**Background**

Builders of small and mid-size pick-and-place machines want a ready-made rotary vacuum nozzle head. It bolts to the machine's vertical slide, picks up an electronic part by suction, turns it and sets it on the board. Several heads hang side by side. We plan 5,000 a year.

**Goals**

- Payload 1 g at -0.8 bar; smallest part 1.6 × 0.8 mm.
- Endless rotation at up to 800 rpm; tip runout at most 0.2 mm.
- Holding torque at the drive's output at least 0.35 N·m, because some customers will replace the nozzle parts with a small gripper.
- The tip yields at least 1.5 mm, presses with less than 2 N, and survives a push of 10 N.
- Nozzles change by hand, without tools and at any angle, with a straight pull of at most 30 N.
- Mass at most 330 g; manufacturing cost at most €60.

**Constraints**

- Mounting: NEMA 14 face, four M3 screws on a 26 mm square, pilot Ø22 × 2. The bracket is 3 mm aluminium and sheds heat at about 3 K/W.
- Room: 40 mm along the row, 50 mm across it, 165 mm overall length. The tip stands 50 to 65 mm ahead of the mounting face.
- Vacuum arrives by a 4 mm hose that can't turn.
- Supply: 24 V DC, about 12 W with cold windings. Driver cards exist for steppers and for brushless motors, up to 2 A a phase.
- The machine finds the zero angle with a slotted optical switch behind the head. Its beam runs parallel to the axis, 8.5 mm from it; the switch adjusts lengthwise.
- Indoor air up to 35 °C, two shifts, moving half of the time.
- We are a motor and small-mechanism maker with moulding, lathes, presses, machining centres, winding, grinding, sheet work and printing. Suppliers offer castings, forgings, sintered parts, heat treatment and coatings.

**Design reasoning**

**What the head must withstand**

Lifting 1 g takes 0.01 N, so the motor's loads come from its own rotor. Nearly solid, Ø21.9 × 30, this has an inertia of ½π × 7,700 × 0.030 × 0.01095⁴ = 5.2 × 10⁻⁶ kg·m²; the holder adds about 0.4 × 10⁻⁶. Reaching 800 rpm (84 rad/s) in an eighth of a turn means 4,500 rad/s², or 0.025 N·m. The gripper's 0.35 N·m therefore sizes the motor. The other hard cases are 10 N up the nozzle, and 30 N down it at a nozzle change.

**Getting air past a turning motor**

| Layout | At the brief's limits | Verdict |
|---|---|---|
| Hollow motor shaft, rotary fitting behind, nozzle in front | 35 mm along the row, tip at 57.7 mm | chosen |
| Nozzle spindle beside a 35 mm motor, with belt | 17.5 + 27.5 + 10 = 55 mm across | over 50 mm |
| Solid shaft, air let in by a sealed ring ahead of the mounting face | two seals and an M5 port add about 10 mm: tip at 68 mm | over 65 mm |

The Ø8 shaft has a Ø4.2 bore. A bought rotary fitting screws into its rear end; I take the high-speed type, rated for 1,500 rpm, since the common 500 rpm type is too slow. Only air crosses the turning joint.

**A stepper, open loop**

A brushless motor needs an encoder around the hollow shaft. A stepper with over ten times the torque that the motion needs can run without one, which serves the €60.

Fifty rotor teeth and two phases give 1.8° a step. At a gap shear of 21 kPa, four cores of 6.5 mm give 2π × 11² × 26 × 0.021 = 0.42 N·m. That is an estimate. One magnet between two cores of 13 mm would have to feed twice the core length with the same ring area, so I use two magnets and four cores.

Each phase has four coils of 30 turns, 80 mm a turn, in 0.28 mm wire: 9.6 m and 2.7 Ω. At 1.5 A both phases take 2 × 1.5² × 2.7 = 12 W.

**Keeping a 0.05 mm gap**

The rotor is ground to Ø21.9 and the stator honed to Ø22. The stack's corners are ground true to that bore, to Ø41.99, and sit in cap lugs bored to Ø42 together with the bearing seat.

Two 688 bearings carry the shaft. The rear one seats on its cap and takes every push on the nozzle. A wave washer ahead of the front one gives 21 N/mm × (1.88 - 0.9), or about 20 N, of preload. If it lay behind the rear bearing, any push above that preload would move the shaft back. A 30 N pull on the nozzle presses the washer to 1.88 - 30/21 = 0.45 mm, still short of flat. A graded shim takes up the stack's tolerance.

**A nozzle that latches at any angle**

A clamp screw needs a tool, and a bayonet needs a set angle. I use three Ø3 balls in the holder, pressed inward by a stretched silicone tube. They enter a groove that runs all round the Ø8 shank and bear on its 30° rear ramp, which draws the nozzle onto its seat. A tube cut to length is also a cheap spring for three balls.

The holder clamps with three set screws on three shaft flats. The fitter sets its runout against a dial gauge. An O-ring seals it to the shaft's end.

**A tip that yields**

Springing the whole nozzle would land about 8 g on the part. Instead a hollow Ø3 plunger of under 1 g slides in the nozzle body. Vacuum draws it in with π/4 × 3² × 0.08 = 0.57 N, so the spring starts at 1.0 N; it reaches 1.5 N after 2 mm.

A Ø1.5 cross pin in the plunger's slot ends the stroke both ways. The slot's rear end is a 90° vee that the spring draws onto the pin, so the tip has no turning play while it carries a part.

The 0.6 mm bore holds 0.283 mm² × 0.08 = 0.023 N. On a part 0.8 mm wide it leaves only (0.8 - 0.6) / 2 = 0.1 mm, and a runout of 0.2 mm, which puts the tip 0.1 mm off centre, uses that up. The smallest parts therefore get a second nozzle, supplied with the head, whose plunger has a 0.4 mm bore. It leaves (0.8 - 0.4) / 2 = 0.2 mm for runout and picking, and holds 0.126 mm² × 0.08 = 0.010 N: ample for a chip of a few milligrams, but too little for a full gram. Beside the pin 0.78 mm² stays open, so the tip remains the narrowest point.

**Materials and processes at 5,000 a year**

| Pieces | Material | Process and what it asks |
|---|---|---|
| Caps | aluminium A380 | die cast with 1° and 2° draft; seats, bores and threads machined |
| Stator and rotor sheets | electrical steel M400-50A, 0.5 mm | stamped, interlocked by half-sheared pegs; working diameters finished after stacking |
| Coil formers | heat-stabilised PA66, entered as PA6 | moulded; liners drafted 0.55° |
| Outlet cover | PA6-GF30 | moulded; parting at the stack's seat |
| Terminal board | FR4 | etched and routed |
| Shaft | stainless steel 303 | turned, knurled for the cores, ground |
| Spacers | PA6-GF30 | turned |
| Holder | free-cutting steel 11SMnPb30 | turned, cross drilled, blackened |
| Nozzle body | stainless steel 303 | turned and reamed |
| Flange, plunger collar | PA6 | moulded onto grooved steel |
| Plunger | stainless steel 420 | turned, slotted, hardened, ground |
| Tip spring | stainless steel 304 | coiled |
| Homing flag | stainless spring steel 301 | stamped |
| Label | PET | die cut |

The cost aim settles the caps: cutting 10,000 pocketed blocks a year from bar costs more than spreading one die for each over the run. Bearings, magnets, balls, screws, guide pin, seals, fitting and lead are bought.

**Wires out on one side**

The coil ends run to a small board in the rear cap. It carries a four-way socket that faces forward under a cover. The cover reaches 26 mm from the axis on one side only, across the row, so neighbouring heads can stand close.

**Building and servicing it**

1. Stack the stator, add the formers, wind and varnish; then hone the bore, grind the corners and fit the board.
2. Press the cores onto the shaft over two pins, with the magnets bonded between them. The outer cores are turned over, which sets them half a tooth from the middle ones. Pour resin between the teeth and grind the rotor.
3. Add spacers and bearings. Stand the rotor in the front cap on shim and washer, lower the stator over it, add cover and rear cap, and tighten four tie screws. Only then magnetise, so the rotor goes in without pull.
4. Fit flag and fitting behind, then holder and nozzle in front.

In service the nozzle, hose and lead come off by hand. The guide pin can be driven out to clean the plunger.

**Check against the brief**

| Target | Result |
|---|---|
| 1 g at -0.8 bar | met at rest: 0.023 N against 0.010 N |
| Part 1.6 × 0.8 mm | covers the second nozzle's 0.4 mm bore if the tip lands within 0.2 mm of centre, of which a runout of 0.2 mm takes 0.1 mm; to be tested |
| 800 rpm, endless | fitting rated 1,500 rpm; motor torque at speed to be tested |
| 0.35 N·m | 0.42 N·m estimated at the full current that the driver keeps with a gripper, to be tested; missed in steady work until the rotary fitting stands the heat |
| Runout 0.2 mm | to be tested |
| Yield 1.5 mm, under 2 N | met: 2 mm, 1.5 N by calculation |
| 10 N push | met: 20 MPa in the tip's 0.50 mm², the smallest section |
| Change by hand, any angle | met: the groove runs all round the shank, and only the three sprung balls hold it |
| Pull of 30 N | about 6 N greased, 25 N dry; to be tested |
| 330 g | met: 295 g calculated |
| 40 × 50 × 165 mm | met: 35.1 × 43.5 × 147.7 mm |
| Tip at 50 to 65 mm | met: 57.7 mm |
| Mounting face, 4 mm hose | met: four M3 threads on a 26 mm square, for M3×6 through the 3 mm bracket, and pilot Ø22 × 2; 4 mm push-in port on a swivel |
| 24 V, about 12 W cold | met: 12 W |
| Optical switch | met: the flag reaches 10 mm, past the beam at 8.5 mm |
| Two shifts | life not shown: the buyer must name the years, and the rotary seal, plunger and latch tube need an endurance run |
| 35 °C, moving half of the time | with a nozzle, winding near 80 °C and stack about 67 °C, as the driver halves the current at rest; to be tested, as is whether the rotary fitting stays under its 60 °C. Missed with a gripper: winding about 108 °C and stack 89 °C, too hot for the 60 °C rotary fitting |
| €60 | not costed; bought parts, tooling and labour have to be added up before release; cast caps, open loop and tube spring serve it, the second nozzle adds to it |

With a nozzle, the driver halves the current at rest, which leaves about 0.2 N·m. Moving half of the time, the hot windings then take 15 × (1 + 0.25) / 2 = 9.4 W on average, which brings the stack to 35 + 9.4 × 3.4 = 67 °C. The rotary fitting sits at the end away from the cooling bracket, and whether it stays under its 60 °C has to be tested. With a gripper, it keeps the full 1.5 A, since 1.5 × 0.35 / 0.42 = 1.25 A leaves no margin on an estimated torque. In air of 35 °C, 16 W then bring the stack to 35 + 16 × 3.4 = 89 °C and the winding to 89 + 16 × 1.2 = 108 °C; class B wire stands that, but the rotary fitting is rated for only 60 °C. Either a fitting of this size for 90 °C and 1,500 rpm has to be found, or a heat break between shaft and fitting worked out. The model that follows has neither yet; it must have one before its release for grippers, and before any release if the test with a nozzle shows the fitting above 60 °C.

These weak spots stay open until the buyer has said whether his machine can work with them:

- With friction of 0.3, a full gram stays put only up to 3.8 m/s² sideways and about 50 rad/s² in turning, far below the motor's 4,500 rad/s²; at 30 m/s² the limit is 0.2 g. Faster work with heavy parts needs a wider nozzle, which isn't in the model yet; its bore depends on the accelerations that the buyer wants.
- Pressed in, the tip can turn about 3° either way on its pin.
- The ball latch slips at about 5 N·mm, so a gripper must go on the shaft's flats.
- Lost steps go unnoticed until the next homing, so I must ask how often the machine can home.
- Hot windings take about 16 W, so the head depends on its metal bracket.
- The motor isn't sealed against dust.

design.py (build123d, millimetres) builds the pieces and their assembly, and ends with product, the parts list, where each made piece names the folder of its shop programs. Its other words: bodies: what moves as one, the first standing still; joins: how the copies of a body hold; joints: a tree, each at 0 in the pose drawn; stops: copies that meet at the end of a range; springs: their two ends; cables: drawn only; order: each copy with the way it comes from, and how far; show: about six seconds of the product at work; stands: false if it is held, hung or bolted down; mounted: what a wall, door or bench holds; part_of: the larger machine; in_place: wound, tied or threaded where it sits; yearly: how many are made in a year; spec: the ratings, loads, sizes and flows of such a product; drives: what moves each axis; tools: tool points with their payload. Part 1 of 2:

FILE: design.py
"""Rotary vacuum nozzle head on a 35 mm hollow-shaft stepper.

Stations (names that end in _AT) run along the shaft from the mounting face, positive toward the nozzle.
"""
import math

from build123d import *


# ---- Motor frame
FRAME = 35
CAP_H = 7  # outer face to the seat of the stack
CAP_CORNER = 2.2
CAP_EDGE = 0.3
CAP_DRAFT = 1
CORE_DRAFT = 2
CAP_FLOOR = 1.6
CAP_POCKET = 16  # octagon round the end windings, axis to flat
CAST_R = 0.8
LUG_H = 2
LUG_GAP = 24.6
REGISTER_D = 42  # the lugs centre each cap on the corners of the stack
PILOT_D, PILOT_H = 22, 2  # NEMA 14 face
BOLT_SQUARE = 26  # NEMA 14 face, four M3
PILOT_RECESS_D, PILOT_RECESS_H = 16, 1
LIP_BORE = 13
REAR_LIP = 1.1
BOSS_D, FRONT_BOSS_H, REAR_BOSS_H = 19.6, 6, 6.5  # round each bearing
LEAD_IN = 0.3
M3, M3_PITCH, M3_CLEAR = 3, 0.5, 3.4
TIE_L = 40  # 3.7 in the front cap; the mounting screws go 2.5 to 3 into the same holes (M3x6 through a 3 mm bracket)
HEAD_D, HEAD_H, HEAD_KEY = 5.7, 1.65, 2  # ISO 7380 M3
COUNTERBORE_D, COUNTERBORE_H = 6.1, 1.7
SCREW_BOSS_D, SCREW_BOSS_H = 8.2, 3
REST_W, REST_OUT, REST_PLAY = 2, 12, 0.15  # rib that backs the board when the plug is pulled
DOVETAIL_MOUTH, DOVETAIL_ANGLE, DOVETAIL_IN = 13.4, 25, 13.6  # notch for the outlet cover
LABEL_L, LABEL_W, LABEL_R, LABEL_T = 26, 15.5, 1.5, 0.1

# ---- Stator: eight poles of six teeth. With the rotor and coils below: 0.42 N m at 1.5 A in both phases, 2.7 ohm, 3.4 mH, not measured
SHEET = 0.5
STATOR_SHEETS = 62
STACK = STATOR_SHEETS * SHEET  # the die gauges the strip, and adds or drops a sheet to hold this within 0.25
MOTOR_L = STACK + 2 * CAP_H
STACK_CORNER_R = 3
REGISTER_PLAY = 0.01  # corners ground true to the honed bore, in lugs bored with the bearing seat: the rotor is at most 0.04 off centre
TIE_HOLE = 3.2
STATOR_BORE = 22
POLES, POLE_TEETH, POLE_W = 8, 6, 3.6
POLE_ANGLE = 360 / POLES
SHOE_BACK, YOKE = 12.55, 15.75  # inner and outer side of a slot, from the axis
SLOT_MOUTH = 1.2
GROOVE_W, GROOVE_H = 0.8, 0.55  # between stator teeth
PEG_D, PEG_H, PEG_U, PEG_V = 1.5, 0.25, 15.5, 9.5  # interlocks
PEG_GRIP = 0.02  # the pit is so much smaller than the peg
PEG_RELIEF_D, PEG_RELIEF_H = 2, 0.5

# ---- Formers and coils
FORMER_WALL = 0.65
FORMER_PLAY = 0.02  # a push fit at the root of the liners
FORMER_H = 3
FORMER_DRAFT = 0.55
LINER_L = STACK / 2 - 0.15
SADDLE_R = 0.5
POST_D, POST_X, POST_Y = 2.2, 16.3, 3.2  # the staked heads pass between the ledges of the cover
BOARD_PEG_D, STAKE_D, STAKE_H = 1.4, 2, 0.6
COIL_GAP = 0.15  # the liners' draft; varnish fills it, and the gaps between liner and iron
COIL_BUILD = 2.1  # six layers of five are 1.86 without nesting; 1.5 stays free between two coils for the needle
TURNS, COPPER_D, WIRE_D = 30, 0.28, 0.31

# ---- Terminal board, socket and outlet cover
BOARD_IN, BOARD_OUT, BOARD_W, BOARD_T, BOARD_R = 10.5, 24.5, 10.4, 1, 1
BOARD_HOLE = 1.5
WAYS, WAY_PITCH, PIN_X, PIN_W, PIN_HOLE = 4, 2, 21.7, 0.5, 0.75  # JST PH
PIN_TAIL = 1.8  # 3.4 as sold; cropped after soldering, which leaves 1 to the floor of the cover
PAD_X, PAD_D, PAD_HOLE = 18.8, 1.5, 0.6  # coil ends, outside the stack and 3 clear of the winding; over the coil the board is bare
SOCKET_W, SOCKET_D, SOCKET_H, SOCKET_WALL, SOCKET_FLOOR, SOCKET_SHIFT = 9.9, 4.5, 6, 0.5, 1.2, 0.55  # JST B4B-PH-K
KEY_W = 3
PLUG_H = 6
CONTACT_GRIP = 0.1  # the plug's contacts are so much narrower than the pins
LEAD_D = 3.5
COVER_L, COVER_W, COVER_NECK_W = 14, 16, 13.2
COVER_STEP, COVER_SHOULDER, RIDGE_TOP = 20.2, 24.4, 26  # from the axis
RIDGE_FROM = 1.2
COVER_WALL, COVER_EDGE, COVER_DRAFT, COVER_PLAY = 1.2, 0.5, 0.6, 0.1
COVER_ROOM_W, COVER_ROOM_OUT, LEDGE_W, TONGUE_IN = 10.7, 24.7, 0.8, 15.9

# ---- Rotor: two magnets between four cores of fifty teeth
AIR_GAP = 0.05  # between a honed bore and a ground rotor
ROTOR_D = STATOR_BORE - 2 * AIR_GAP
ROTOR_TEETH, TOOTH_W, TOOTH_H = 50, 0.55, 0.6
TOOTH_ANGLE = 360 / ROTOR_TEETH
ROTOR_BORE = 8.05  # passes over the journal
FIXTURE_D, FIXTURE_R = 2, 7.5  # two opposite holes, 25 teeth apart, for pins that run through all cores and magnets while they are pressed on
TOOTH_SHIFT = TOOTH_ANGLE / 4  # from those holes, so that a core that is turned over stands half a tooth from the others
CORE_PEGS = 4
CORE_SHEETS = 13  # interlocked in the die; the last is an end sheet, with holes in place of pegs
CORE_L = CORE_SHEETS * SHEET
MAGNET_D, MAGNET_BORE, MAGNET_T, MAGNET_HOLE = 20, 8.3, 2, 2.2
ROTOR_L = 4 * CORE_L + 2 * MAGNET_T
SPACER_D, SPACER_BORE, REAR_SPACER_L = 10.5, 8.1, 1
RESIN_NOSE, RESIN_LEAD = 0.5, 0.4  # a chamfered rim of resin leads the rotor into the bore
BEARING_D, BEARING_W, INNER_RING_D, OUTER_RING_BORE = 16, 5, 10.6, 13.4  # 688ZZ
RACE_D, RACE_BALL_D, RACE_BALLS, CAGE_W, SHIELD_T = 12, 2.4, 9, 0.8, 0.2
WAVE_D, WAVE_BORE, WAVE_T, WAVE_H = 15.6, 12.8, 0.2, 0.9  # 1.88 high when free, 21 N/mm, 20 N at this height
WAVE_BITE = 0.2  # drawn so far into the shim that it presses on
SHIM_D, SHIM_T = 15.8, 0.5  # picked from 0.1 to 0.9 to suit the measured stack, which holds the preload at 17 to 23 N

# ---- Shaft
SHAFT_D = 8
SHAFT_BORE = 4.2
JOURNAL_GRIP = 0.007  # k5 in the bearings, which also bear on the spacers
KNURL_D = 8.13  # over the crests, which are ground after knurling; tight also in the widest punched bore
FLAT_R, FLAT_L = 3.6, 8  # a flat under each set screw; three jaws hold the shaft here while the fitting is tightened
KEY_D, KEY_FLAT, KEY_H, KEY_PLAY = 6.4, 2.9, 0.25, 0.05  # D-shaped spigot that clocks the flag, lower than the flag is thick
SLIP = 0.02  # comes off every made diameter that slides into an H7 bore
M5, M5_PITCH, M5_DEPTH = 5, 0.8, 6

# ---- Stations
STACK_AT = -CAP_H - STACK
# The rear bearing seats on its cap and takes every push on the nozzle; the wave washer lies ahead of the front one, where no such push flattens it.
SHIM_AT = -SHIM_T
WAVE_AT = SHIM_AT - WAVE_H
FRONT_BEARING_AT = WAVE_AT - BEARING_W
REAR_BEARING_AT = -MOTOR_L + REAR_LIP
ROTOR_AT = REAR_BEARING_AT + BEARING_W + REAR_SPACER_L
# The outer cores are north poles and lie turned over, end sheet to the rear; the two south cores have theirs to the front.
CORES = [(ROTOR_AT, True), (ROTOR_AT + CORE_L + MAGNET_T, False), (ROTOR_AT + 2 * CORE_L + MAGNET_T, False), (ROTOR_AT + ROTOR_L - CORE_L, True)]
MAGNETS_AT = [ROTOR_AT + CORE_L, ROTOR_AT + ROTOR_L - CORE_L - MAGNET_T]
BEARINGS_AT = [FRONT_BEARING_AT, REAR_BEARING_AT]
FRONT_SPACER_L = FRONT_BEARING_AT - ROTOR_AT - ROTOR_L  # graded by 0.1 to suit the measured rotor, so that the bearings stand the same distance apart on all
BOARD_AT = STACK_AT - FORMER_H - BOARD_T
PLUG_END_AT = BOARD_AT + BOARD_T + SOCKET_H + PLUG_H
LEAD_END_AT = -9  # from here the lead runs on to the machine
FLAG_AT = -56.5
SHAFT_REAR_AT = FLAG_AT - KEY_H
SHAFT_FRONT_AT = 20
SHAFT_L = SHAFT_FRONT_AT - SHAFT_REAR_AT
HOLDER_AT = 10.5
SEAT_AT = 33.5
COLLAR_AT = 49.5
TIP_AT = 57.7

# ---- Holder, from its rear face
HOLDER_L = SEAT_AT - HOLDER_AT
CLAMP_D, CLAMP_L = 13.5, 9
STEP_D, STEP_L = 12, 3
NOSE_D = 11
NOSE_L = HOLDER_L - CLAMP_L - STEP_L
EDGE = 0.2
SHAFT_SOCKET_L = SHAFT_FRONT_AT - HOLDER_AT
ORING_BORE, ORING_CORD, GLAND_D, GLAND_H = 4.5, 1, 6.6, 0.8
WEB_BORE = 3
SHANK_D, SHANK_L, SHANK_ROOM = 8, 10, 0.5
SET_SCREW_Z, SET_SCREW_L = 3.5, 3
SET_SCREW_AT = HOLDER_AT + SET_SCREW_Z
LOCK_ANGLES = range(55, 360, 120)  # balls and set screws
BALL_D, BALL_R, BALL_BACK = 3, 5, 5  # diameter; centre from the axis and behind the seat
BALL_HOLE, BALL_LIP_D, BALL_LIP_R = 3.1, 2.8, 4.2  # the lip keeps the ball when the nozzle is out
NOTCH_W, NOTCH_L, NOTCH_ANGLE = 1.5, 2.3, LOCK_ANGLES[0] + 60  # in the seat, midway between two balls, for nozzles that have a locating pin
DRILL_POINT = 118
SLEEVE_WALL, SLEEVE_BITE = 0.6, 0.15
BLISTER_L, BLISTER_AXIS = 8.5, 3.2

# ---- Nozzle body and flange, from the seat
BODY_D, BODY_L = 10, 4.8
SPIGOT_D, SPIGOT_L, SPIGOT_GROOVE_D, SPIGOT_GROOVE_W = 7, 6, 6, 1.5
CHAMBER_D, CHAMBER_L = 4, 6
SHANK_LEAD = 0.8
# A groove runs all round the shank, so the nozzle latches at any angle. The balls bear on its rear ramp and draw the nozzle onto its seat.
RAMP_ANGLE, WAIST_D, WAIST_W = 30, 6.7, 0.8  # greased, it pulls off at 6 N and slips round at 5 N mm; dry, it pulls off at 25 N
GUIDE_PIN_D, GUIDE_PIN_L, GUIDE_PIN_Z = 1.5, 8, 2.2
GUIDE_HOLE = 1.49  # reamed through: the pin is pressed in dry, seals both mouths, and can be driven out for cleaning
FLANGE_D, FLANGE_T = 16, 1.6
HUB_D, HUB_FLATS, HUB_R, HUB_DRAFT = 11.5, 10, 1.3, 1
SPRING_AT = SEAT_AT + BODY_L + SPIGOT_L

# ---- Plunger, from its rear end
PLUNGER_D = 3
STROKE = 2
PLUNGER_TAIL = 2.2  # behind the guide pin
SLOT_W, SLOT_R = 1.65, 0.5  # runs free on the guide pin, also where slot and pin lie off the axis
SLOT_VEE = 90  # the spring draws this end of the slot onto the pin, so the tip can't turn while it carries a part
PLUNGER_AT = SEAT_AT + GUIDE_PIN_Z - PLUNGER_TAIL
PLUNGER_L = TIP_AT - PLUNGER_AT
NECK_D = 2.2
CONE_D, TIP_D, TIP_L, TIP_BORE = 2.6, 1, 0.8, 0.6
FINE_BORE = 0.4  # in the second nozzle, for parts down to 0.8 wide; all else is the same
PLUNGER_BORES = ((2.2, 7), (1.4, 18))  # diameter and depth
COLLAR_D, COLLAR_NOSE_D, COLLAR_L, COLLAR_RIM = 4.4, 3.2, 1.6, 0.5
SPRING_D, SPRING_WIRE, SPRING_COILS, SPRING_FREE = 4, 0.3, 6, 9.5  # 1.0 N at rest against 0.57 N of vacuum, 1.5 N at full stroke
SPRING_L = COLLAR_AT - SPRING_AT

# ---- Flag and rotary fitting; the fitting is measured rearward from the shoulder of its stem
FLAG_T, FLAG_W, FLAG_REACH, FLAG_R, FLAG_ANGLE = 0.3, 3.5, 10, 0.3, 30
GASKET_D, GASKET_T = 7.8, 0.5
FITTING_AT = FLAG_AT - FLAG_T - GASKET_T
STUD_L, STEM_BORE, JOURNAL_D, JOURNAL_END = 4.5, 2.5, 4, 16.5  # the short stud of an M5 air fitting, tightened to 1 N m
HEX_FLATS, HEX_FROM, HEX_TO, HEX_ANGLE = 8, 0.8, 5.4, 5
SHELL_NOSE_D, SHELL_D, SHELL_FROM, SHELL_STEP, SHELL_TO = 9, 10.4, 5.8, 6.9, 16
SMALL_BEARING_D, SMALL_BEARING_W, SMALL_BEARINGS = 8, 3, (6.6, 10.2)  # two MR84
ROTARY_SEAL_D, ROTARY_SEAL_W, SEAL_BITE = 7, 2, 0.3
BARREL_MOUTH_D, BARREL_D, BARREL_FROM, BARREL_TAPER, BARREL_TO = 11.4, 12.2, 9.2, 3.5, 18.4
PORT_D, PORT_TO = 10.6, 30.2
BARREL_CROWN, BARREL_R, PORT_R, SHELL_R = 20, 0.7, 0.5, 0.5  # blends
HOSE_D, HOSE_STOP = 4, 18.5  # push-in port for 4 mm hose
CARTRIDGE_D, CARTRIDGE_FROM, HOSE_SEAL_W, GRIP_W = 8, 22.5, 2, 1.5
RELEASE_D, RELEASE_T, RELEASE_GAP, RELEASE_STEM_D = 9.6, 1.6, 0.9, 6
BARB, BARB_L = 0.35, 1.8  # keeps the release ring in its guide

BASE = (Align.CENTER, Align.CENTER, Align.MIN)
TOP = (Align.CENTER, Align.CENTER, Align.MAX)


def tan(degrees):
    return math.tan(math.radians(degrees))


def polar(radius, degrees):
    return radius * math.cos(math.radians(degrees)), radius * math.sin(math.radians(degrees))


def swung(point, degrees):
    """A point of the XY plane, turned about the axis."""
    return tuple(Vector(*point).rotate(Axis.Z, degrees))[:2]


def point_length(diameter):
    """Height of the cone that a drill leaves."""
    return diameter / 2 / tan(DRILL_POINT / 2)


def half_section(*corners):
    """The section of a round piece through corners (diameter, z)."""
    with BuildSketch(Plane.XZ) as section:
        with BuildLine():
            Polyline([(d / 2, z) for d, z in corners], close=True)
        make_face()
    return section.sketch


def rim(part, diameter, z):
    """The circular edge of that diameter at that height."""
    return part.edges().filter_by(GeomType.CIRCLE).filter_by(lambda edge: abs(2 * edge.radius - diameter) + abs(edge.arc_center.Z - z) < 0.01)


def ring_section(outside, bore, length):
    return half_section((bore, 0), (outside, 0), (outside, length), (bore, length))


def radial(angle, z):
    """A plane through the axis whose normal points outward at that angle."""
    return Plane((0, 0, z), x_dir=(0, 0, 1), z_dir=(*polar(1, angle), 0))


BOLTS = [(x * BOLT_SQUARE / 2, y * BOLT_SQUARE / 2) for x, y in ((1, 1), (-1, 1), (-1, -1), (1, -1))]
PEGS = [swung((PEG_U, side * PEG_V), quarter) for quarter in range(0, 360, 90) for side in (-1, 1)]
GROOVE_ANGLES = [pole * POLE_ANGLE + (k + 1 - POLE_TEETH / 2) * TOOTH_ANGLE for pole in range(POLES) for k in range(POLE_TEETH - 1)]
FIXTURE_PINS = [(FIXTURE_R, 0), (-FIXTURE_R, 0)]
ROTOR_PEGS = [polar(FIXTURE_R, (k + 0.5) * 360 / CORE_PEGS) for k in range(CORE_PEGS)]
POSTS = [(POST_X, POST_Y), (POST_X, -POST_Y)]
SOCKET_PINS = [(PIN_X, ((WAYS - 1) / 2 - k) * WAY_PITCH) for k in range(WAYS)]
COIL_PADS = [(PAD_X, y) for _, y in SOCKET_PINS]
SOCKET_X = PIN_X + SOCKET_SHIFT
COIL_IN = SHOE_BACK + FORMER_PLAY + FORMER_WALL + COIL_GAP
COIL_OUT = YOKE - FORMER_PLAY - FORMER_WALL - COIL_GAP
COIL_W, COIL_L = POLE_W + 2 * (FORMER_PLAY + FORMER_WALL + COIL_GAP), STACK + 2 * FORMER_WALL


# ---------------------------------------------------------------- End caps: outer face on z = 0, lugs toward +z

def cap_outline():
    with BuildSketch(Plane.XY.offset(CAP_H)) as outline:
        Rectangle(FRAME, FRAME)
        chamfer(outline.vertices(), CAP_CORNER)
    return outline.sketch


def cap_block(face_stock=0):
    with BuildPart() as block:
        extrude(cap_outline(), amount=-CAP_H - face_stock, taper=CAP_DRAFT)
        if not face_stock:
            chamfer(block.edges().group_by(Axis.Z)[0], CAP_EDGE)
    return block.part


def cap_blank(face_stock=0, seat_stock=0, rear=False):
    """What both caps share: a drafted block with four lugs, a pocket for the end windings and a bearing boss."""
    with BuildPart() as cap:
        add(cap_block(face_stock))
        extrude(cap_outline(), amount=LUG_H)
        with BuildSketch(Plane.XY.offset(CAP_H + seat_stock)):
            Circle(REGISTER_D / 2 - seat_stock)
            Rectangle(2 * FRAME, LUG_GAP - 2 * seat_stock)
            Rectangle(LUG_GAP - 2 * seat_stock, 2 * FRAME)
        extrude(amount=LUG_H, mode=Mode.SUBTRACT)
        if not seat_stock:
            with Locations((0, 0, CAP_H + LUG_H)):
                Cone(REGISTER_D / 2, REGISTER_D / 2 + LEAD_IN, LEAD_IN, align=TOP, mode=Mode.SUBTRACT)
        with BuildSketch(Plane.XY.offset(CAP_H + 1)):
            RegularPolygon(CAP_POCKET + tan(CORE_DRAFT), POLES, major_radius=False, rotation=POLE_ANGLE / 2)
        extrude(amount=CAP_FLOOR - CAP_H - 1, taper=CORE_DRAFT, mode=Mode.SUBTRACT)
        with BuildSketch(Plane.XY.offset(CAP_FLOOR)):
            Circle(BOSS_D / 2)
        extrude(amount=(REAR_BOSS_H if rear else FRONT_BOSS_H) - CAP_FLOOR, taper=CORE_DRAFT)
        if rear:
            with BuildSketch(Plane.XY.offset(CAP_FLOOR)):
                with Locations(*BOLTS):
                    Circle(SCREW_BOSS_D / 2)
            extrude(amount=SCREW_BOSS_H - CAP_FLOOR, taper=CORE_DRAFT)
            with BuildSketch(Plane.XY.offset(CAP_FLOOR)):
                SlotOverall(2 * REST_OUT, REST_W)
                split(bisect_by=Plane.YZ)
            extrude(amount=BOARD_AT + MOTOR_L - REST_PLAY - CAP_FLOOR, taper=CORE_DRAFT)
        fillet(cap.edges().filter_by_position(Axis.Z, CAP_FLOOR - 0.01, CAP_FLOOR + 0.01), CAST_R)
    return cap.part


def bearing_seat(floor, top):
    """The H7 bore for a 688 outer ring with its lead-in, and the hole through the lip below it."""
    return half_section((0, -PILOT_H), (LIP_BORE, -PILOT_H), (LIP_BORE, floor), (BEARING_D, floor), (BEARING_D, top - LEAD_IN),
                        (BEARING_D + 2 * LEAD_IN, top), (0, top))


def make_front_cap():
    with BuildPart() as cap:
        add(cap_blank())
        revolve(half_section((0, 0), (PILOT_D, 0), (PILOT_D, LEAD_IN - PILOT_H), (PILOT_D - 2 * LEAD_IN, -PILOT_H), (PILOT_RECESS_D, -PILOT_H),
                             (PILOT_RECESS_D, PILOT_RECESS_H - PILOT_H), (0, PILOT_RECESS_H - PILOT_H)), Axis.Z)
        revolve(bearing_seat(0, FRONT_BOSS_H), Axis.Z, mode=Mode.SUBTRACT)
        with Locations(*BOLTS):  # M3 through: tie screws from behind, mounting screws from the front
            Cylinder(M3 / 2, CAP_H, align=BASE, mode=Mode.SUBTRACT)
        with Locations(*[(x, y, CAP_H) for x, y in PEGS]):  # room for the first lamination's pegs
            Cylinder(PEG_RELIEF_D / 2, PEG_RELIEF_H, align=TOP, mode=Mode.SUBTRACT)
    return cap.part


def dovetail(inner, outer, play=0):
    """The notch in the rear cap's wall, at the seat of the stack, between two distances from the axis."""
    half = lambda x: DOVETAIL_MOUTH / 2 - play + (FRAME / 2 - x) * tan(DOVETAIL_ANGLE)
    with BuildSketch(Plane.XY.offset(CAP_H)) as notch:
        Polygon((inner, -half(inner)), (outer, -half(outer)), (outer, half(outer)), (inner, half(inner)), align=None)
    return notch.sketch


def counterbores():
    with BuildPart() as pins:
        with BuildSketch(Plane.XY.offset(COUNTERBORE_H)):
            with Locations(*BOLTS):
                Circle(COUNTERBORE_D / 2)
        extrude(amount=-COUNTERBORE_H, taper=-CORE_DRAFT)
        fillet(pins.edges().group_by(Axis.Z)[-1], EDGE)
    return pins.part


def rear_cap_blank(seat_stock=0):
    with BuildPart() as cap:
        add(cap_blank(0, seat_stock, rear=True))
        notch = dovetail(DOVETAIL_IN, FRAME / 2 + 1)
        extrude(notch, amount=CAP_FLOOR - CAP_H, taper=CAP_DRAFT, mode=Mode.SUBTRACT)
        extrude(notch, amount=LUG_H, mode=Mode.SUBTRACT)
        add(counterbores(), mode=Mode.SUBTRACT)
    return cap.part


def make_rear_cap():
    with BuildPart() as cap:
        add(rear_cap_blank())
        revolve(bearing_seat(REAR_LIP, REAR_BOSS_H), Axis.Z, mode=Mode.SUBTRACT)
        with Locations(*BOLTS):
            Cylinder(M3_CLEAR / 2, CAP_H, align=BASE, mode=Mode.SUBTRACT)
    return cap.part


# ---------------------------------------------------------------- Stator

def slot_corners(inset=0):
    """A winding slot that is centred on +x, with every side moved in by inset."""
    inner, outer, side, half = SHOE_BACK + inset, YOKE - inset, POLE_W / 2 + inset, POLE_ANGLE / 2
    lower = [swung((inner, side), -half), swung((outer, side), -half)]
    reach = 1 / math.cos(math.radians(half))
    return [(inner * reach, 0), *lower, (outer * reach, 0), *[(x, -y) for x, y in reversed(lower)]]


def stator_outline(stock=0):
    with BuildSketch() as outline:
        Rectangle(FRAME, FRAME)
        Circle((REGISTER_D - REGISTER_PLAY) / 2 + stock, mode=Mode.INTERSECT)
        fillet(outline.vertices(), STACK_CORNER_R)
    return outline.sketch


def stator_bore(stock=0):
    """The bore, with the grooves between the teeth and the mouths of the slots."""
    with BuildSketch() as bore:
        Circle(STATOR_BORE / 2 - stock)
        with PolarLocations(0, POLES, POLE_ANGLE / 2):
            Rectangle((SHOE_BACK + YOKE) / 2, SLOT_MOUTH, align=(Align.MIN, Align.CENTER))
        with Locations(*[Rot(Z=angle) for angle in GROOVE_ANGLES]):
            Rectangle(STATOR_BORE / 2 + GROOVE_H, GROOVE_W, align=(Align.MIN, Align.CENTER))
    return bore.sketch


def make_stator_lamination():
    with BuildPart() as sheet:
        with BuildSketch():
            add(stator_outline())
            add(stator_bore(), mode=Mode.SUBTRACT)
            with PolarLocations(0, POLES, POLE_ANGLE / 2):
                Polygon(*slot_corners(), align=None, mode=Mode.SUBTRACT)
            with Locations(*BOLTS):
                Circle(TIE_HOLE / 2, mode=Mode.SUBTRACT)
        extrude(amount=SHEET)
        with Locations(*PEGS):  # half-sheared: each peg locks in the pit of the next sheet
            Cylinder(PEG_D / 2, SHEET + PEG_H, align=BASE)
            Cylinder((PEG_D - PEG_GRIP) / 2, PEG_H, align=BASE, mode=Mode.SUBTRACT)
    return sheet.part


def slot_plugs(inset):
    """Eight drafted prisms that hang down into the slots."""
    with BuildPart() as plugs:
        with BuildSketch():
            with PolarLocations(0, POLES, POLE_ANGLE / 2):
                Polygon(*slot_corners(inset), align=None)
        extrude(amount=-LINER_L, taper=FORMER_DRAFT)
    return plugs.part


def make_front_former():
    """Slot liners below z = 0, which is the end of the stack; saddles and coil flanges above it."""
    inset = FORMER_PLAY + FORMER_WALL
    with BuildPart() as former:
        add(slot_plugs(FORMER_PLAY))
        add(slot_plugs(inset), mode=Mode.SUBTRACT)
        with BuildSketch():
            for flat, mode in ((YOKE - FORMER_PLAY, Mode.ADD), (YOKE - inset, Mode.SUBTRACT), (SHOE_BACK + inset, Mode.ADD), (SHOE_BACK + FORMER_PLAY, Mode.SUBTRACT)):
                RegularPolygon(flat, POLES, major_radius=False, rotation=POLE_ANGLE / 2, mode=mode)
        extrude(amount=FORMER_H)
        for pole in range(POLES):
            with BuildSketch(Plane.YZ.rotated((0, 0, pole * POLE_ANGLE)).offset(SHOE_BACK + inset)) as saddle:
                Rectangle(POLE_W + 2 * inset, FORMER_WALL, align=(Align.CENTER, Align.MIN))
                fillet(saddle.vertices().group_by(Axis.Y)[-1], SADDLE_R)
            extrude(amount=YOKE - SHOE_BACK - 2 * inset)
        with BuildSketch(Plane.XY.offset(-LINER_L)):  # mouths for the winding needle
            with PolarLocations((SHOE_BACK + YOKE) / 2 - 1, POLES, POLE_ANGLE / 2):
                Rectangle(YOKE - SHOE_BACK, SLOT_MOUTH)
        extrude(amount=LINER_L + FORMER_H, taper=-FORMER_DRAFT, mode=Mode.SUBTRACT)
    return former.part


def rear_former_blank(peg_h):
    with BuildPart() as former:
        add(make_front_former())
        with Locations(*POSTS):
            Cylinder(POST_D / 2, FORMER_H, align=BASE)
            Cylinder(BOARD_PEG_D / 2, FORMER_H + peg_h, align=BASE)
    return former.part


def make_rear_former():
    """With two posts for the terminal board, their pegs staked over it."""
    with BuildPart() as former:
        add(rear_former_blank(BOARD_T))
        with Locations(*[(x, y, FORMER_H + BOARD_T) for x, y in POSTS]):
            Cylinder(STAKE_D / 2, STAKE_H, align=BASE)
    return former.part


def make_coil():
    """The winding of the pole on +x, about the middle of the stack."""
    with BuildPart() as coil:
        with BuildSketch(Plane.YZ.offset(COIL_IN)):
            RectangleRounded(COIL_W + 2 * COIL_BUILD, COIL_L + 2 * COIL_BUILD, SADDLE_R + COIL_BUILD)
            RectangleRounded(COIL_W, COIL_L, SADDLE_R, mode=Mode.SUBTRACT)
        extrude(amount=COIL_OUT - COIL_IN)
    return coil.part


def make_terminal_board():
    with BuildPart() as board:
        with BuildSketch():
            with Locations(((BOARD_IN + BOARD_OUT) / 2, 0)):
                RectangleRounded(BOARD_OUT - BOARD_IN, BOARD_W, BOARD_R)
            for places, diameter in ((POSTS, BOARD_HOLE), (SOCKET_PINS, PIN_HOLE), (COIL_PADS, PAD_HOLE)):
                with Locations(*places):
                    Circle(diameter / 2, mode=Mode.SUBTRACT)
        extrude(amount=BOARD_T)
    return board.part


def make_socket():
    with BuildPart() as socket:
        with Locations((SOCKET_X, 0)):
            Box(SOCKET_D, SOCKET_W, SOCKET_H, align=BASE)
        with BuildSketch(Plane.XY.offset(SOCKET_FLOOR)):
            add(plug_outline())
        extrude(amount=SOCKET_H, mode=Mode.SUBTRACT)
        with Locations(*[(x, y, -PIN_TAIL) for x, y in SOCKET_PINS]):
            Box(PIN_W, PIN_W, PIN_TAIL + SOCKET_H - 1, align=BASE)
    return socket.part


def plug_outline():
    """The nose of a PH plug, with the key that sets its way round."""
    with BuildSketch() as outline:
        with Locations((SOCKET_X, 0)):
            Rectangle(SOCKET_D - 2 * SOCKET_WALL, SOCKET_W - 2 * SOCKET_WALL)
            Rectangle(SOCKET_D / 2, KEY_W, align=(Align.MAX, Align.CENTER))
    return outline.sketch


def make_plug():
    with BuildPart() as plug:
        with Locations((SOCKET_X, 0, SOCKET_H)):
            Box(SOCKET_D, SOCKET_W, PLUG_H, align=BASE)
        chamfer(plug.edges().group_by(Axis.Z)[-1], EDGE)
        with BuildSketch(Plane.XY.offset(SOCKET_FLOOR)):
            add(plug_outline())
            with Locations(*SOCKET_PINS):
                Rectangle(PIN_W, PIN_W - CONTACT_GRIP, mode=Mode.SUBTRACT)
        extrude(amount=SOCKET_H - SOCKET_FLOOR)
    return plug.part


def cover_block(corners, start, end):
    """A block of the hood, from half its outline, drafted both ways from the parting."""
    with BuildPart() as block:
        with BuildSketch(Plane.XY.offset(CAP_H)) as outline:
            Polygon(*[(x, -y) for x, y in corners], *reversed(corners), align=None)
        extrude(outline.sketch, amount=start - CAP_H, taper=COVER_DRAFT)
        extrude(outline.sketch, amount=end - CAP_H, taper=COVER_DRAFT)
        ends = block.edges().group_by(Axis.Z)
        chamfer((ends[0] + ends[-1]).filter_by(lambda edge: edge.center().X > COVER_STEP + 1 and edge.length > 2), COVER_EDGE)
    return block.part


def cover_room():
    """Room for the board and socket, and below it for the solder joints, between ledges that bear the board."""
    ledge = BOARD_AT + MOTOR_L
    with BuildPart() as room:
        for width, inset, amount, taper in ((COVER_ROOM_W, 0, COVER_L, -COVER_DRAFT), (COVER_ROOM_W - 2 * LEDGE_W, LEDGE_W, COVER_WALL - ledge, COVER_DRAFT)):
            with BuildSketch(Plane.XY.offset(ledge)):
                with Locations((COVER_ROOM_OUT - inset, 0)):
                    Rectangle(COVER_ROOM_OUT - inset - DOVETAIL_IN, width, align=(Align.MAX, Align.CENTER))
            extrude(amount=amount, taper=taper)
    return room.part


def make_outlet_cover():
    """A hood over the socket, closed at z = 0, which is flush with the rear of the motor, and open toward the plug."""
    neck, wing = COVER_NECK_W / 2, COVER_W / 2
    with BuildPart() as cover:
        add(cover_block([(FRAME / 2, neck), (COVER_STEP, neck), (COVER_STEP, wing), (COVER_SHOULDER, wing)], 0, COVER_L))
        add(cover_block([(FRAME / 2, neck), (COVER_STEP, neck), (COVER_STEP, wing), (COVER_SHOULDER, wing), (RIDGE_TOP, neck)], RIDGE_FROM, COVER_L))
        with BuildSketch(Plane.YZ):  # both ends of the wings are bevelled
            bevels = Rectangle(COVER_W + 2 * EDGE, COVER_L, align=(Align.CENTER, Align.MIN))
            chamfer(bevels.vertices(), wing - neck + EDGE)
        extrude(amount=RIDGE_TOP + EDGE, mode=Mode.INTERSECT)
        extrude(dovetail(TONGUE_IN, FRAME / 2 + EDGE, COVER_PLAY), amount=CAP_FLOOR + COVER_PLAY - CAP_H, taper=CAP_DRAFT)  # shut in by the stack
        add(cover_room(), mode=Mode.SUBTRACT)
    return cover.part


def make_label():
    with BuildPart() as label:
        with BuildSketch():
            RectangleRounded(LABEL_L, LABEL_W, LABEL_R)
        extrude(amount=LABEL_T)
    return label.part


def make_tie_screw():
    with BuildPart() as screw:
        revolve(half_section((0, -TIE_L), (M3 - 0.7, -TIE_L), (M3, 0.35 - TIE_L), (M3, 0), (HEAD_D, 0), (HEAD_D, HEAD_H), (0, HEAD_H)), Axis.Z)
        fillet(screw.edges().group_by(Axis.Z)[-1], 1.4)
        with BuildSketch(Plane.XY.offset(HEAD_H)):
            RegularPolygon(HEAD_KEY / 2, 6, major_radius=False)
        extrude(amount=-1.1, mode=Mode.SUBTRACT)
    return screw.part


# ---------------------------------------------------------------- Rotor

def shaft_lands():
    """Diameter, start and end of each land, from the rear end: free end, journal, knurl, journal, free end."""
    stations = [FLAG_AT, REAR_BEARING_AT - 1, ROTOR_AT, ROTOR_AT + ROTOR_L, FRONT_BEARING_AT + BEARING_W + 1, SHAFT_FRONT_AT]
    diameters = [SHAFT_D - SLIP, SHAFT_D + JOURNAL_GRIP, KNURL_D, SHAFT_D + JOURNAL_GRIP, SHAFT_D - SLIP]
    return [(d, a - SHAFT_REAR_AT, b - SHAFT_REAR_AT) for d, a, b in zip(diameters, stations, stations[1:])]


def key_outline(play=0):
    """The D that clocks the flag, with its flat on +x."""
    with BuildSketch() as outline:
        Circle(KEY_D / 2 + play)
        with Locations((KEY_FLAT + play, 0)):
            Rectangle(KEY_D, KEY_D, align=(Align.MIN, Align.CENTER), mode=Mode.SUBTRACT)
    return outline.sketch


def make_shaft():
    with BuildPart() as shaft:
        revolve(half_section((0, KEY_H), *[(d, z) for d, *ends in shaft_lands() for z in ends], (0, SHAFT_L)), Axis.Z)
        ends = shaft.edges().filter_by(GeomType.CIRCLE).group_by(Axis.Z)
        chamfer(ends[0] + ends[-1], LEAD_IN)
        with BuildSketch():
            add(key_outline(), rotation=FLAG_ANGLE)
        extrude(amount=KEY_H)
        Cylinder(SHAFT_BORE / 2, SHAFT_L, align=BASE, mode=Mode.SUBTRACT)
        Cylinder(M5 / 2, M5_DEPTH, align=BASE, mode=Mode.SUBTRACT)
        with Locations(*[radial(angle, SHAFT_L - FLAT_L / 2).offset(FLAT_R) for angle in LOCK_ANGLES]):
            Box(FLAT_L, SHAFT_D, SHAFT_D / 2, align=BASE, mode=Mode.SUBTRACT)
    return shaft.part


def rotor_outline(stock=0):
    with BuildSketch() as outline:
        Circle(ROTOR_D / 2 - TOOTH_H)
        with PolarLocations(ROTOR_D / 2 - TOOTH_H, ROTOR_TEETH, TOOTH_SHIFT):
            Rectangle(3 * TOOTH_H, TOOTH_W)
        Circle(ROTOR_D / 2 + stock, mode=Mode.INTERSECT)
    return outline.sketch


def rotor_sheet():
    with BuildPart() as sheet:
        extrude(rotor_outline(), amount=SHEET)
        Cylinder(ROTOR_BORE / 2, SHEET, align=BASE, mode=Mode.SUBTRACT)
        with Locations(*FIXTURE_PINS):
            Cylinder(FIXTURE_D / 2, SHEET, align=BASE, mode=Mode.SUBTRACT)
    return sheet.part


def make_rotor_lamination():
    with BuildPart() as sheet:
        add(rotor_sheet())
        with Locations(*ROTOR_PEGS):  # half-sheared, as in the stator
            Cylinder(PEG_D / 2, SHEET + PEG_H, align=BASE)
            Cylinder((PEG_D - PEG_GRIP) / 2, PEG_H, align=BASE, mode=Mode.SUBTRACT)
    return sheet.part


def make_rotor_end_lamination():
    """It takes the last pegs of a core, which so has two flat faces."""
    with BuildPart() as sheet:
        add(rotor_sheet())
        with Locations(*ROTOR_PEGS):
            Cylinder((PEG_D - PEG_GRIP) / 2, SHEET, align=BASE, mode=Mode.SUBTRACT)
    return sheet.part


def make_rotor_resin():
    """Fills the gaps between the teeth and round the magnets, and is ground flush with the teeth; from the rear face of the rotor."""
    teeth = rotor_outline(AIR_GAP)
    with BuildPart() as resin:
        revolve(half_section((MAGNET_D, -RESIN_NOSE), (ROTOR_D - 2 * RESIN_LEAD, -RESIN_NOSE), (ROTOR_D, RESIN_LEAD - RESIN_NOSE), (ROTOR_D, ROTOR_L), (MAGNET_D, ROTOR_L)), Axis.Z)
        for start, north in CORES:
            with BuildSketch(Plane.XY.offset(start - ROTOR_AT)):
                add(teeth, rotation=-2 * TOOTH_SHIFT * north)
            extrude(amount=CORE_L, mode=Mode.SUBTRACT)
    return resin.part


def make_ring(outside, bore, length):
    with BuildPart() as ring:
        revolve(ring_section(outside, bore, length), Axis.Z)
    return ring.part


def make_magnet():
    with BuildPart() as magnet:
        revolve(ring_section(MAGNET_D, MAGNET_BORE, MAGNET_T), Axis.Z)
        with Locations(*FIXTURE_PINS):
            Cylinder(MAGNET_HOLE / 2, MAGNET_T, align=BASE, mode=Mode.SUBTRACT)
    return magnet.part


def make_front_spacer():
    return make_ring(SPACER_D, SPACER_BORE, FRONT_SPACER_L)


def make_rear_spacer():
    return make_ring(SPACER_D, SPACER_BORE, REAR_SPACER_L)


def make_bearing_inner():
    with BuildPart() as ring:
        revolve(ring_section(INNER_RING_D, SHAFT_D, BEARING_W), Axis.Z)
        with Locations((0, 0, BEARING_W / 2)):
            Torus(RACE_D / 2, (RACE_BALL_D + SLIP) / 2, mode=Mode.SUBTRACT)
    return ring.part


def make_bearing_outer():
    """The outer ring with its two shields."""
    with BuildPart() as ring:
        revolve(ring_section(BEARING_D, OUTER_RING_BORE, BEARING_W), Axis.Z)
        chamfer(ring.edges().filter_by(GeomType.CIRCLE).group_by(SortBy.RADIUS)[-1], LEAD_IN)
        with Locations((0, 0, BEARING_W / 2)):
            Torus(RACE_D / 2, (RACE_BALL_D + SLIP) / 2, mode=Mode.SUBTRACT)
        with Locations((0, 0, SHIELD_T), (0, 0, BEARING_W - 2 * SHIELD_T)):
            add(make_ring(OUTER_RING_BORE, INNER_RING_D + 2 * SHIELD_T, SHIELD_T))
    return ring.part


def make_bearing_balls():
    with BuildPart() as cage:
        Torus(RACE_D / 2, CAGE_W / 2)
        with PolarLocations(RACE_D / 2, RACE_BALLS, 180 / RACE_BALLS):
            Sphere(RACE_BALL_D / 2)
    return cage.part


def make_shim():
    return make_ring(SHIM_D, LIP_BORE, SHIM_T)


def make_wave_washer():
    swing = (WAVE_H + WAVE_BITE - WAVE_T) / 2
    rims = [Edge.make_spline([(*polar(d / 2, a), swing + swing * math.cos(math.radians(3 * a))) for a in range(0, 360, 10)], periodic=True) for d in (WAVE_BORE, WAVE_D)]
    with BuildPart() as washer:
        extrude(Face.make_surface_from_curves(*rims), amount=WAVE_T, dir=(0, 0, 1))
    return washer.part


# ---------------------------------------------------------------- Holder

def holder_outside():
    """Corners (diameter, z) from the rear face to the seat."""
    step = CLAMP_L + STEP_L
    return [(CLAMP_D - 2 * EDGE, 0), (CLAMP_D, EDGE), (CLAMP_D, CLAMP_L - EDGE), (CLAMP_D - 2 * EDGE, CLAMP_L), (STEP_D, CLAMP_L), (STEP_D, step),
            (NOSE_D, step), (NOSE_D, HOLDER_L - LEAD_IN), (NOSE_D - 2 * LEAD_IN, HOLDER_L)]


def make_holder():
    floor, gland = HOLDER_L - SHANK_L - SHANK_ROOM, SHAFT_SOCKET_L + GLAND_H
    with BuildPart() as holder:
        revolve(half_section(*holder_outside(), (SHANK_D + 2 * LEAD_IN, HOLDER_L), (SHANK_D, HOLDER_L - LEAD_IN), (SHANK_D, floor), (WEB_BORE, floor),
                             (WEB_BORE, gland), (GLAND_D, gland), (GLAND_D, SHAFT_SOCKET_L), (SHAFT_D, SHAFT_SOCKET_L), (SHAFT_D, LEAD_IN),
                             (SHAFT_D + 2 * LEAD_IN, 0)), Axis.Z)
        with Locations(*[radial(angle, SET_SCREW_Z) for angle in LOCK_ANGLES]):
            Cylinder(M3 / 2, CLAMP_D, align=BASE, mode=Mode.SUBTRACT)
        with Locations(*[radial(angle, HOLDER_L - BALL_BACK) for angle in LOCK_ANGLES]):
            add(ball_hole(), mode=Mode.SUBTRACT)
        with Locations(radial(NOTCH_ANGLE, HOLDER_L - NOTCH_L / 2)):
            Box(NOTCH_L, NOTCH_W, NOSE_D, align=BASE, mode=Mode.SUBTRACT)
    return holder.part


def ball_hole():
    with BuildPart() as hole:
        revolve(half_section((0, 0), (BALL_LIP_D, 0), (BALL_LIP_D, BALL_LIP_R), (BALL_HOLE, BALL_LIP_R + point_length(BALL_HOLE - BALL_LIP_D)),
                             (BALL_HOLE, NOSE_D), (0, NOSE_D)), Axis.Z)
    return hole.part


def make_set_screw():
    with BuildPart() as screw:
        revolve(half_section((0, 0), (M3 - 0.4, 0), (M3, -0.2), (M3, 0.35 - SET_SCREW_L), (M3 - 0.7, -SET_SCREW_L), (0, -SET_SCREW_L)), Axis.Z)
        with BuildSketch():
            RegularPolygon(0.75, 6, major_radius=False)
        extrude(amount=-1.2, mode=Mode.SUBTRACT)
    return screw.part


def make_o_ring():
    with BuildPart() as ring:
        Torus((ORING_BORE + ORING_CORD) / 2, ORING_CORD / 2)
    return ring.part


def make_ball():
    with BuildPart() as ball:
        Sphere(BALL_D / 2)
    return ball.part


def blister(crest):
    """The swelling that a ball raises in the tube, on +x, with its crest so far from the axis."""
    rise, back = BALL_R + BALL_D / 2 - NOSE_D / 2 + EDGE, 2 * BLISTER_AXIS - crest
    with BuildPart() as swelling:
        with BuildSketch(Plane.XZ):
            with BuildLine():
                arc = ThreePointArc((back + rise, -BLISTER_L / 2), (back, 0), (back + rise, BLISTER_L / 2))
                Polyline(arc @ 1, (BLISTER_AXIS, BLISTER_L / 2), (BLISTER_AXIS, -BLISTER_L / 2), arc @ 0)
            make_face()
        revolve(axis=Axis((BLISTER_AXIS, 0, 0), (0, 0, 1)))
    return swelling.part


def make_sleeve():
    """Plain tube, drawn as it sits: stretched over the nose and the three balls, and pressing on them."""
    crest = BALL_R + BALL_D / 2 - SLEEVE_BITE
    with BuildPart() as sleeve:
        for wall, mode in ((SLEEVE_WALL, Mode.ADD), (0, Mode.SUBTRACT)):
            Cylinder(NOSE_D / 2 - SLEEVE_BITE + wall, NOSE_L, align=BASE, mode=mode)
            with Locations(*[Pos(Z=NOSE_L - BALL_BACK) * Rot(Z=angle) for angle in LOCK_ANGLES]):
                add(blister(crest + wall), mode=mode)
    return sleeve.part


# ---------------------------------------------------------------- Nozzle

def spigot_corners():
    """Corners (diameter, z) of the grooved spigot under the flange, from its root."""
    a, b = (SPIGOT_L - SPIGOT_GROOVE_W) / 2, (SPIGOT_L + SPIGOT_GROOVE_W) / 2
    return [(SPIGOT_D, 0), (SPIGOT_D, a), (SPIGOT_GROOVE_D, a), (SPIGOT_GROOVE_D, b), (SPIGOT_D, b), (SPIGOT_D, SPIGOT_L)]


def groove_corners():
    """Corners (diameter, z) of the groove for the balls; its rear ramp touches them when the nozzle is seated."""
    shank = SHANK_D - SLIP
    under_ball = BALL_R - BALL_D / 2 / math.cos(math.radians(RAMP_ANGLE))
    foot, ramp = (under_ball - WAIST_D / 2) / tan(RAMP_ANGLE) - BALL_BACK, (shank - WAIST_D) / 2 / tan(RAMP_ANGLE)
    return [(shank, foot - ramp), (WAIST_D, foot), (WAIST_D, foot + WAIST_W), (shank, foot + WAIST_W + ramp)]


def shank_corners(grooved=True):
    shank = SHANK_D - SLIP
    return [(shank - 2 * SHANK_LEAD, -SHANK_L), (shank, 2 * SHANK_LEAD - SHANK_L), *(groove_corners() if grooved else []), (shank, 0),
            (BODY_D - 2 * EDGE, 0), (BODY_D, EDGE), (BODY_D, BODY_L)]


def make_nozzle_body():
    with BuildPart() as body:
        revolve(half_section(*shank_corners(), *[(d, BODY_L + z) for d, z in spigot_corners()], (PLUNGER_D + 2 * EDGE, BODY_L + SPIGOT_L),
                             (PLUNGER_D, BODY_L + SPIGOT_L - EDGE), (PLUNGER_D, CHAMBER_L - SHANK_L + point_length(CHAMBER_D - PLUNGER_D)),
                             (CHAMBER_D, CHAMBER_L - SHANK_L), (CHAMBER_D, -SHANK_L)), Axis.Z)
        with Locations(radial(90, GUIDE_PIN_Z)):
            Cylinder(GUIDE_HOLE / 2, 2 * BODY_D, mode=Mode.SUBTRACT)
    return body.part


def make_flange():
    with BuildPart() as flange:
        with BuildSketch(Plane.XY.offset(FLANGE_T)):
            Circle(HUB_D / 2)
        extrude(amount=SPIGOT_L - FLANGE_T, taper=HUB_DRAFT)
        fillet(flange.edges().group_by(Axis.Z)[-1], HUB_R)
        with BuildSketch(Plane.XY.offset(FLANGE_T)):
            Rectangle(FLANGE_D, HUB_FLATS)
        extrude(amount=SPIGOT_L, taper=HUB_DRAFT, mode=Mode.INTERSECT)
        Cylinder(FLANGE_D / 2, FLANGE_T, align=BASE)
        revolve(half_section((0, 0), *spigot_corners(), (0, SPIGOT_L)), Axis.Z, mode=Mode.SUBTRACT)
    return flange.part


def plunger_outside():
    """Corners (diameter, z) from the rear end to the tip."""
    shank, neck = PLUNGER_D - SLIP, COLLAR_AT - PLUNGER_AT
    return [(shank - 2 * EDGE, 0), (shank, EDGE), (shank, neck), (NECK_D, neck), (NECK_D, neck + COLLAR_L), (CONE_D, neck + COLLAR_L),
            (TIP_D, PLUNGER_L - TIP_L), (TIP_D, PLUNGER_L)]


def guide_slot_corners(inset=0):
    """Corners (x, z) of the slot for the guide pin, from the point of its vee, with every side moved in by inset."""
    half, pin = SLOT_W / 2 - inset, GUIDE_PIN_D / 2 - inset
    point = PLUNGER_TAIL - pin / math.sin(math.radians(SLOT_VEE / 2))
    flank, end = point + half / tan(SLOT_VEE / 2), PLUNGER_TAIL + STROKE + pin
    return [(0, point), (-half, flank), (-half, end), (half, end), (half, flank)]

def make_plunger(tip_bore=TIP_BORE):
    (wide, wide_l), (narrow, narrow_l) = PLUNGER_BORES
    with BuildPart() as plunger:
        revolve(half_section(*plunger_outside(), (tip_bore, PLUNGER_L), (tip_bore, narrow_l + point_length(narrow - tip_bore)), (narrow, narrow_l),
                             (narrow, wide_l + point_length(wide - narrow)), (wide, wide_l), (wide, 0)), Axis.Z)
        with BuildSketch(Plane.XZ) as slot:  # the guide pin ends the stroke at both ends of this slot
            Polygon(*guide_slot_corners(), align=None)
            fillet(slot.vertices(), SLOT_R)
        extrude(amount=PLUNGER_D, both=True, mode=Mode.SUBTRACT)
    return plunger.part


def make_fine_plunger():
    """For the second nozzle, which is supplied loose and so isn't in the assembly."""
    return make_plunger(FINE_BORE)


def make_collar():
    with BuildPart() as collar:
        revolve(half_section((NECK_D, 0), (COLLAR_D, 0), (COLLAR_D, COLLAR_RIM), (COLLAR_NOSE_D, COLLAR_L), (NECK_D, COLLAR_L)), Axis.Z)
    return collar.part


def make_tip_spring():
    return make_ring(SPRING_D, SPRING_D - 2 * SPRING_WIRE, SPRING_L)


def make_guide_pin():
    with BuildPart() as pin:
        Cylinder(GUIDE_PIN_D / 2, GUIDE_PIN_L, align=BASE)
        chamfer(pin.edges().filter_by(GeomType.CIRCLE), 0.1)
    return pin.part


# ---------------------------------------------------------------- Flag and rotary fitting

def flag_outline():
    with BuildSketch() as outline:
        Circle(SHAFT_D / 2)
        Rectangle(FLAG_REACH, FLAG_W, align=(Align.MIN, Align.CENTER))
        fillet(outline.vertices().filter_by(lambda corner: corner.X > 0), FLAG_R)
    return outline.sketch


def make_flag():
    with BuildPart() as flag:
        extrude(flag_outline(), amount=FLAG_T)
        extrude(key_outline(KEY_PLAY), amount=FLAG_T, mode=Mode.SUBTRACT)
    return flag.part


def make_gasket():
    return make_ring(GASKET_D, M5, GASKET_T)


def make_fitting_stem():
    corners, bevel = HEX_FLATS / math.cos(math.radians(30)), 0.4
    with BuildPart() as stem:
        with BuildSketch(Plane.XY.offset(HEX_FROM)):
            RegularPolygon(HEX_FLATS / 2, 6, major_radius=False)
        extrude(amount=HEX_TO - HEX_FROM)
        revolve(half_section((0, HEX_FROM), (GASKET_D, HEX_FROM), (corners + 0.1, HEX_FROM + bevel), (corners + 0.1, HEX_TO - bevel), (GASKET_D, HEX_TO), (0, HEX_TO)),
                Axis.Z, mode=Mode.INTERSECT)
        revolve(half_section((0, -STUD_L), (M5 - 1, -STUD_L), (M5, 0.5 - STUD_L), (M5, 0), (GASKET_D, 0), (GASKET_D, HEX_FROM), (M5, HEX_FROM),
                             (M5, SMALL_BEARINGS[0] - 0.1), (JOURNAL_D, SMALL_BEARINGS[0] - 0.1), (JOURNAL_D, JOURNAL_END), (0, JOURNAL_END)), Axis.Z)
        Cylinder(STEM_BORE / 2, 2 * JOURNAL_END, mode=Mode.SUBTRACT)
    return stem.part


def make_fitting_shell():
    with BuildPart() as shell:
        revolve(half_section((ROTARY_SEAL_D, SHELL_FROM), (SHELL_NOSE_D, SHELL_FROM), (SHELL_NOSE_D, SHELL_STEP), (SHELL_D, SHELL_STEP),
                             (SHELL_D, SHELL_TO), (ROTARY_SEAL_D, SHELL_TO)), Axis.Z)
        fillet(rim(shell, SHELL_NOSE_D, SHELL_FROM) + rim(shell, SHELL_D, SHELL_STEP), SHELL_R)
        with Locations(*[(0, 0, z) for z in SMALL_BEARINGS]):
            Cylinder(SMALL_BEARING_D / 2, SMALL_BEARING_W, align=BASE, mode=Mode.SUBTRACT)
    return shell.part


def make_fitting_bearing():
    return make_ring(SMALL_BEARING_D, JOURNAL_D + 2 * SLIP, SMALL_BEARING_W)


def lip_seal_section(outside, bore, width):
    """A U-cup with its lips toward +z."""
    lip = (outside - bore) / 4
    return half_section((bore + lip, 0), (outside, 0), (outside, width), (outside - lip, width), ((outside + bore) / 2, width / 2), (bore + lip, width), (bore, width), (bore, width * 0.7))


def make_rotary_seal():
    with BuildPart() as seal:
        revolve(lip_seal_section(ROTARY_SEAL_D + SEAL_BITE, JOURNAL_D - SEAL_BITE, ROTARY_SEAL_W), Axis.Z)
    return seal.part


def make_hose_seal():
    with BuildPart() as seal:
        revolve(lip_seal_section(CARTRIDGE_D + SEAL_BITE, HOSE_D - SEAL_BITE, HOSE_SEAL_W + SEAL_BITE), Axis.Z)
    return seal.part


def make_fitting_body():
    with BuildPart() as body:
        revolve(half_section((SHELL_D, BARREL_FROM), (BARREL_MOUTH_D, BARREL_FROM), (BARREL_D, BARREL_FROM + BARREL_TAPER), (BARREL_D, BARREL_TO),
                             (PORT_D, BARREL_TO), (PORT_D, PORT_TO), (CARTRIDGE_D, PORT_TO),
                             (CARTRIDGE_D, CARTRIDGE_FROM), (HOSE_D + 0.1, CARTRIDGE_FROM), (HOSE_D + 0.1, HOSE_STOP), (STEM_BORE, HOSE_STOP),
                             (STEM_BORE, JOURNAL_END + 0.5), (M5, JOURNAL_END + 0.5), (M5, SHELL_TO), (SHELL_D, SHELL_TO)), Axis.Z)
        fillet(rim(body, BARREL_D, BARREL_FROM + BARREL_TAPER), BARREL_CROWN)
        fillet(rim(body, BARREL_D, BARREL_TO), BARREL_R)
        fillet(rim(body, PORT_D, PORT_TO), PORT_R)
    return body.part


GRIP_FROM = CARTRIDGE_FROM + HOSE_SEAL_W
GUIDE_FROM = GRIP_FROM + GRIP_W


def make_grip_ring():
    with BuildPart() as ring:
        revolve(half_section((CARTRIDGE_D, 0), (CARTRIDGE_D, GRIP_W), (RELEASE_STEM_D, GRIP_W), (HOSE_D - 0.1, 0.5), (HOSE_D - 0.1, 0.2),
                             (RELEASE_STEM_D + 0.2, GRIP_W - 0.2), (CARTRIDGE_D - 0.4, GRIP_W - 0.2), (CARTRIDGE_D - 0.4, 0)), Axis.Z)
        with PolarLocations(0, 6):
            Box(RELEASE_STEM_D / 2, 0.3, GRIP_W, align=(Align.MIN, Align.CENTER, Align.MIN), mode=Mode.SUBTRACT)
    return ring.part


def make_release_guide():
    length = PORT_TO - GUIDE_FROM
    with BuildPart() as guide:
        revolve(half_section((RELEASE_STEM_D + 2 * BARB, 0), (CARTRIDGE_D, 0), (CARTRIDGE_D, length), (RELEASE_STEM_D, length), (RELEASE_STEM_D, BARB_L),
                             (RELEASE_STEM_D + 2 * BARB, BARB_L)), Axis.Z)
    return guide.part


def make_release_ring():
    under, bore = PORT_TO + RELEASE_GAP, HOSE_D + 0.2
    with BuildPart() as ring:
        revolve(half_section((bore, GUIDE_FROM - 0.4), (RELEASE_STEM_D + 2 * BARB, GUIDE_FROM + BARB_L), (RELEASE_STEM_D, GUIDE_FROM + BARB_L),
                             (RELEASE_STEM_D, under), (RELEASE_D, under), (RELEASE_D, under + RELEASE_T - 0.3),
                             (RELEASE_D - 0.6, under + RELEASE_T), (bore + 0.6, under + RELEASE_T), (bore, under + RELEASE_T - 0.3)), Axis.Z)
    return ring.part



HEAD = Location(Plane((0, 0, FRAME / 2), x_dir=(0, 1, 0), z_dir=(1, 0, 0)))


def at(station, angle=0):
    return HEAD * Pos(Z=station) * Rot(Z=angle)


def rearward(station, angle=0):
    return at(station, angle) * Rot(X=180)


def in_core(start, north, k):
    """The place of a core's sheet k, counted toward its end sheet."""
    return rearward(start + CORE_L - k * SHEET) if north else at(start + k * SHEET)


def outward(station, angle, radius):
    return HEAD * Location(radial(angle, station).offset(radius))


def spot(station, x=0, y=0):
    return [station, round(x, 3), round(FRAME / 2 + y, 3)]


if __name__ == "__main__":
    stator_lamination, rotor_lamination, coil, magnet = make_stator_lamination(), make_rotor_lamination(), make_coil(), make_magnet()
    bearing_inner, bearing_balls, bearing_outer = make_bearing_inner(), make_bearing_balls(), make_bearing_outer()
    end_lamination = make_rotor_end_lamination()
    tie_screw, set_screw, ball, fitting_bearing = make_tie_screw(), make_set_screw(), make_ball(), make_fitting_bearing()
    assembly = Compound(children=[
        rearward(0) * make_front_cap(),  # Front cap-1
        at(-MOTOR_L) * make_rear_cap(),  # Rear cap-1
        *[at(STACK_AT + k * SHEET) * stator_lamination for k in range(STATOR_SHEETS)],  # Stator lamination
        at(-CAP_H) * make_front_former(),  # Front former-1
        rearward(STACK_AT) * make_rear_former(),  # Rear former-1
        *[at(-MOTOR_L / 2, pole * POLE_ANGLE) * coil for pole in range(POLES)],  # Coil
        at(BOARD_AT) * make_terminal_board(),  # Terminal board-1
        at(BOARD_AT + BOARD_T) * make_socket(),  # Socket-1
        at(BOARD_AT + BOARD_T) * make_plug(),  # Plug-1
        at(-MOTOR_L) * make_outlet_cover(),  # Outlet cover-1
        *[rearward(COUNTERBORE_H - MOTOR_L) * Pos(x, y) * tie_screw for x, y in BOLTS],  # Tie screw
        Pos(-MOTOR_L / 2, 0, FRAME) * make_label(),  # Label-1
        *[at(station) * bearing_outer for station in BEARINGS_AT],  # Bearing outer ring
        at(SHIM_AT) * make_shim(),  # Shim-1
        at(WAVE_AT) * make_wave_washer(),  # Wave washer-1
        at(SHAFT_REAR_AT) * make_shaft(),  # Shaft-1
        *[in_core(*core, k) * rotor_lamination for core in CORES for k in range(CORE_SHEETS - 1)],  # Rotor lamination
        *[in_core(*core, CORE_SHEETS - 1) * end_lamination for core in CORES],  # Rotor end lamination
        *[at(station) * magnet for station in MAGNETS_AT],  # Magnet
        at(ROTOR_AT) * make_rotor_resin(),  # Rotor resin-1
        at(ROTOR_AT + ROTOR_L) * make_front_spacer(),  # Front spacer-1
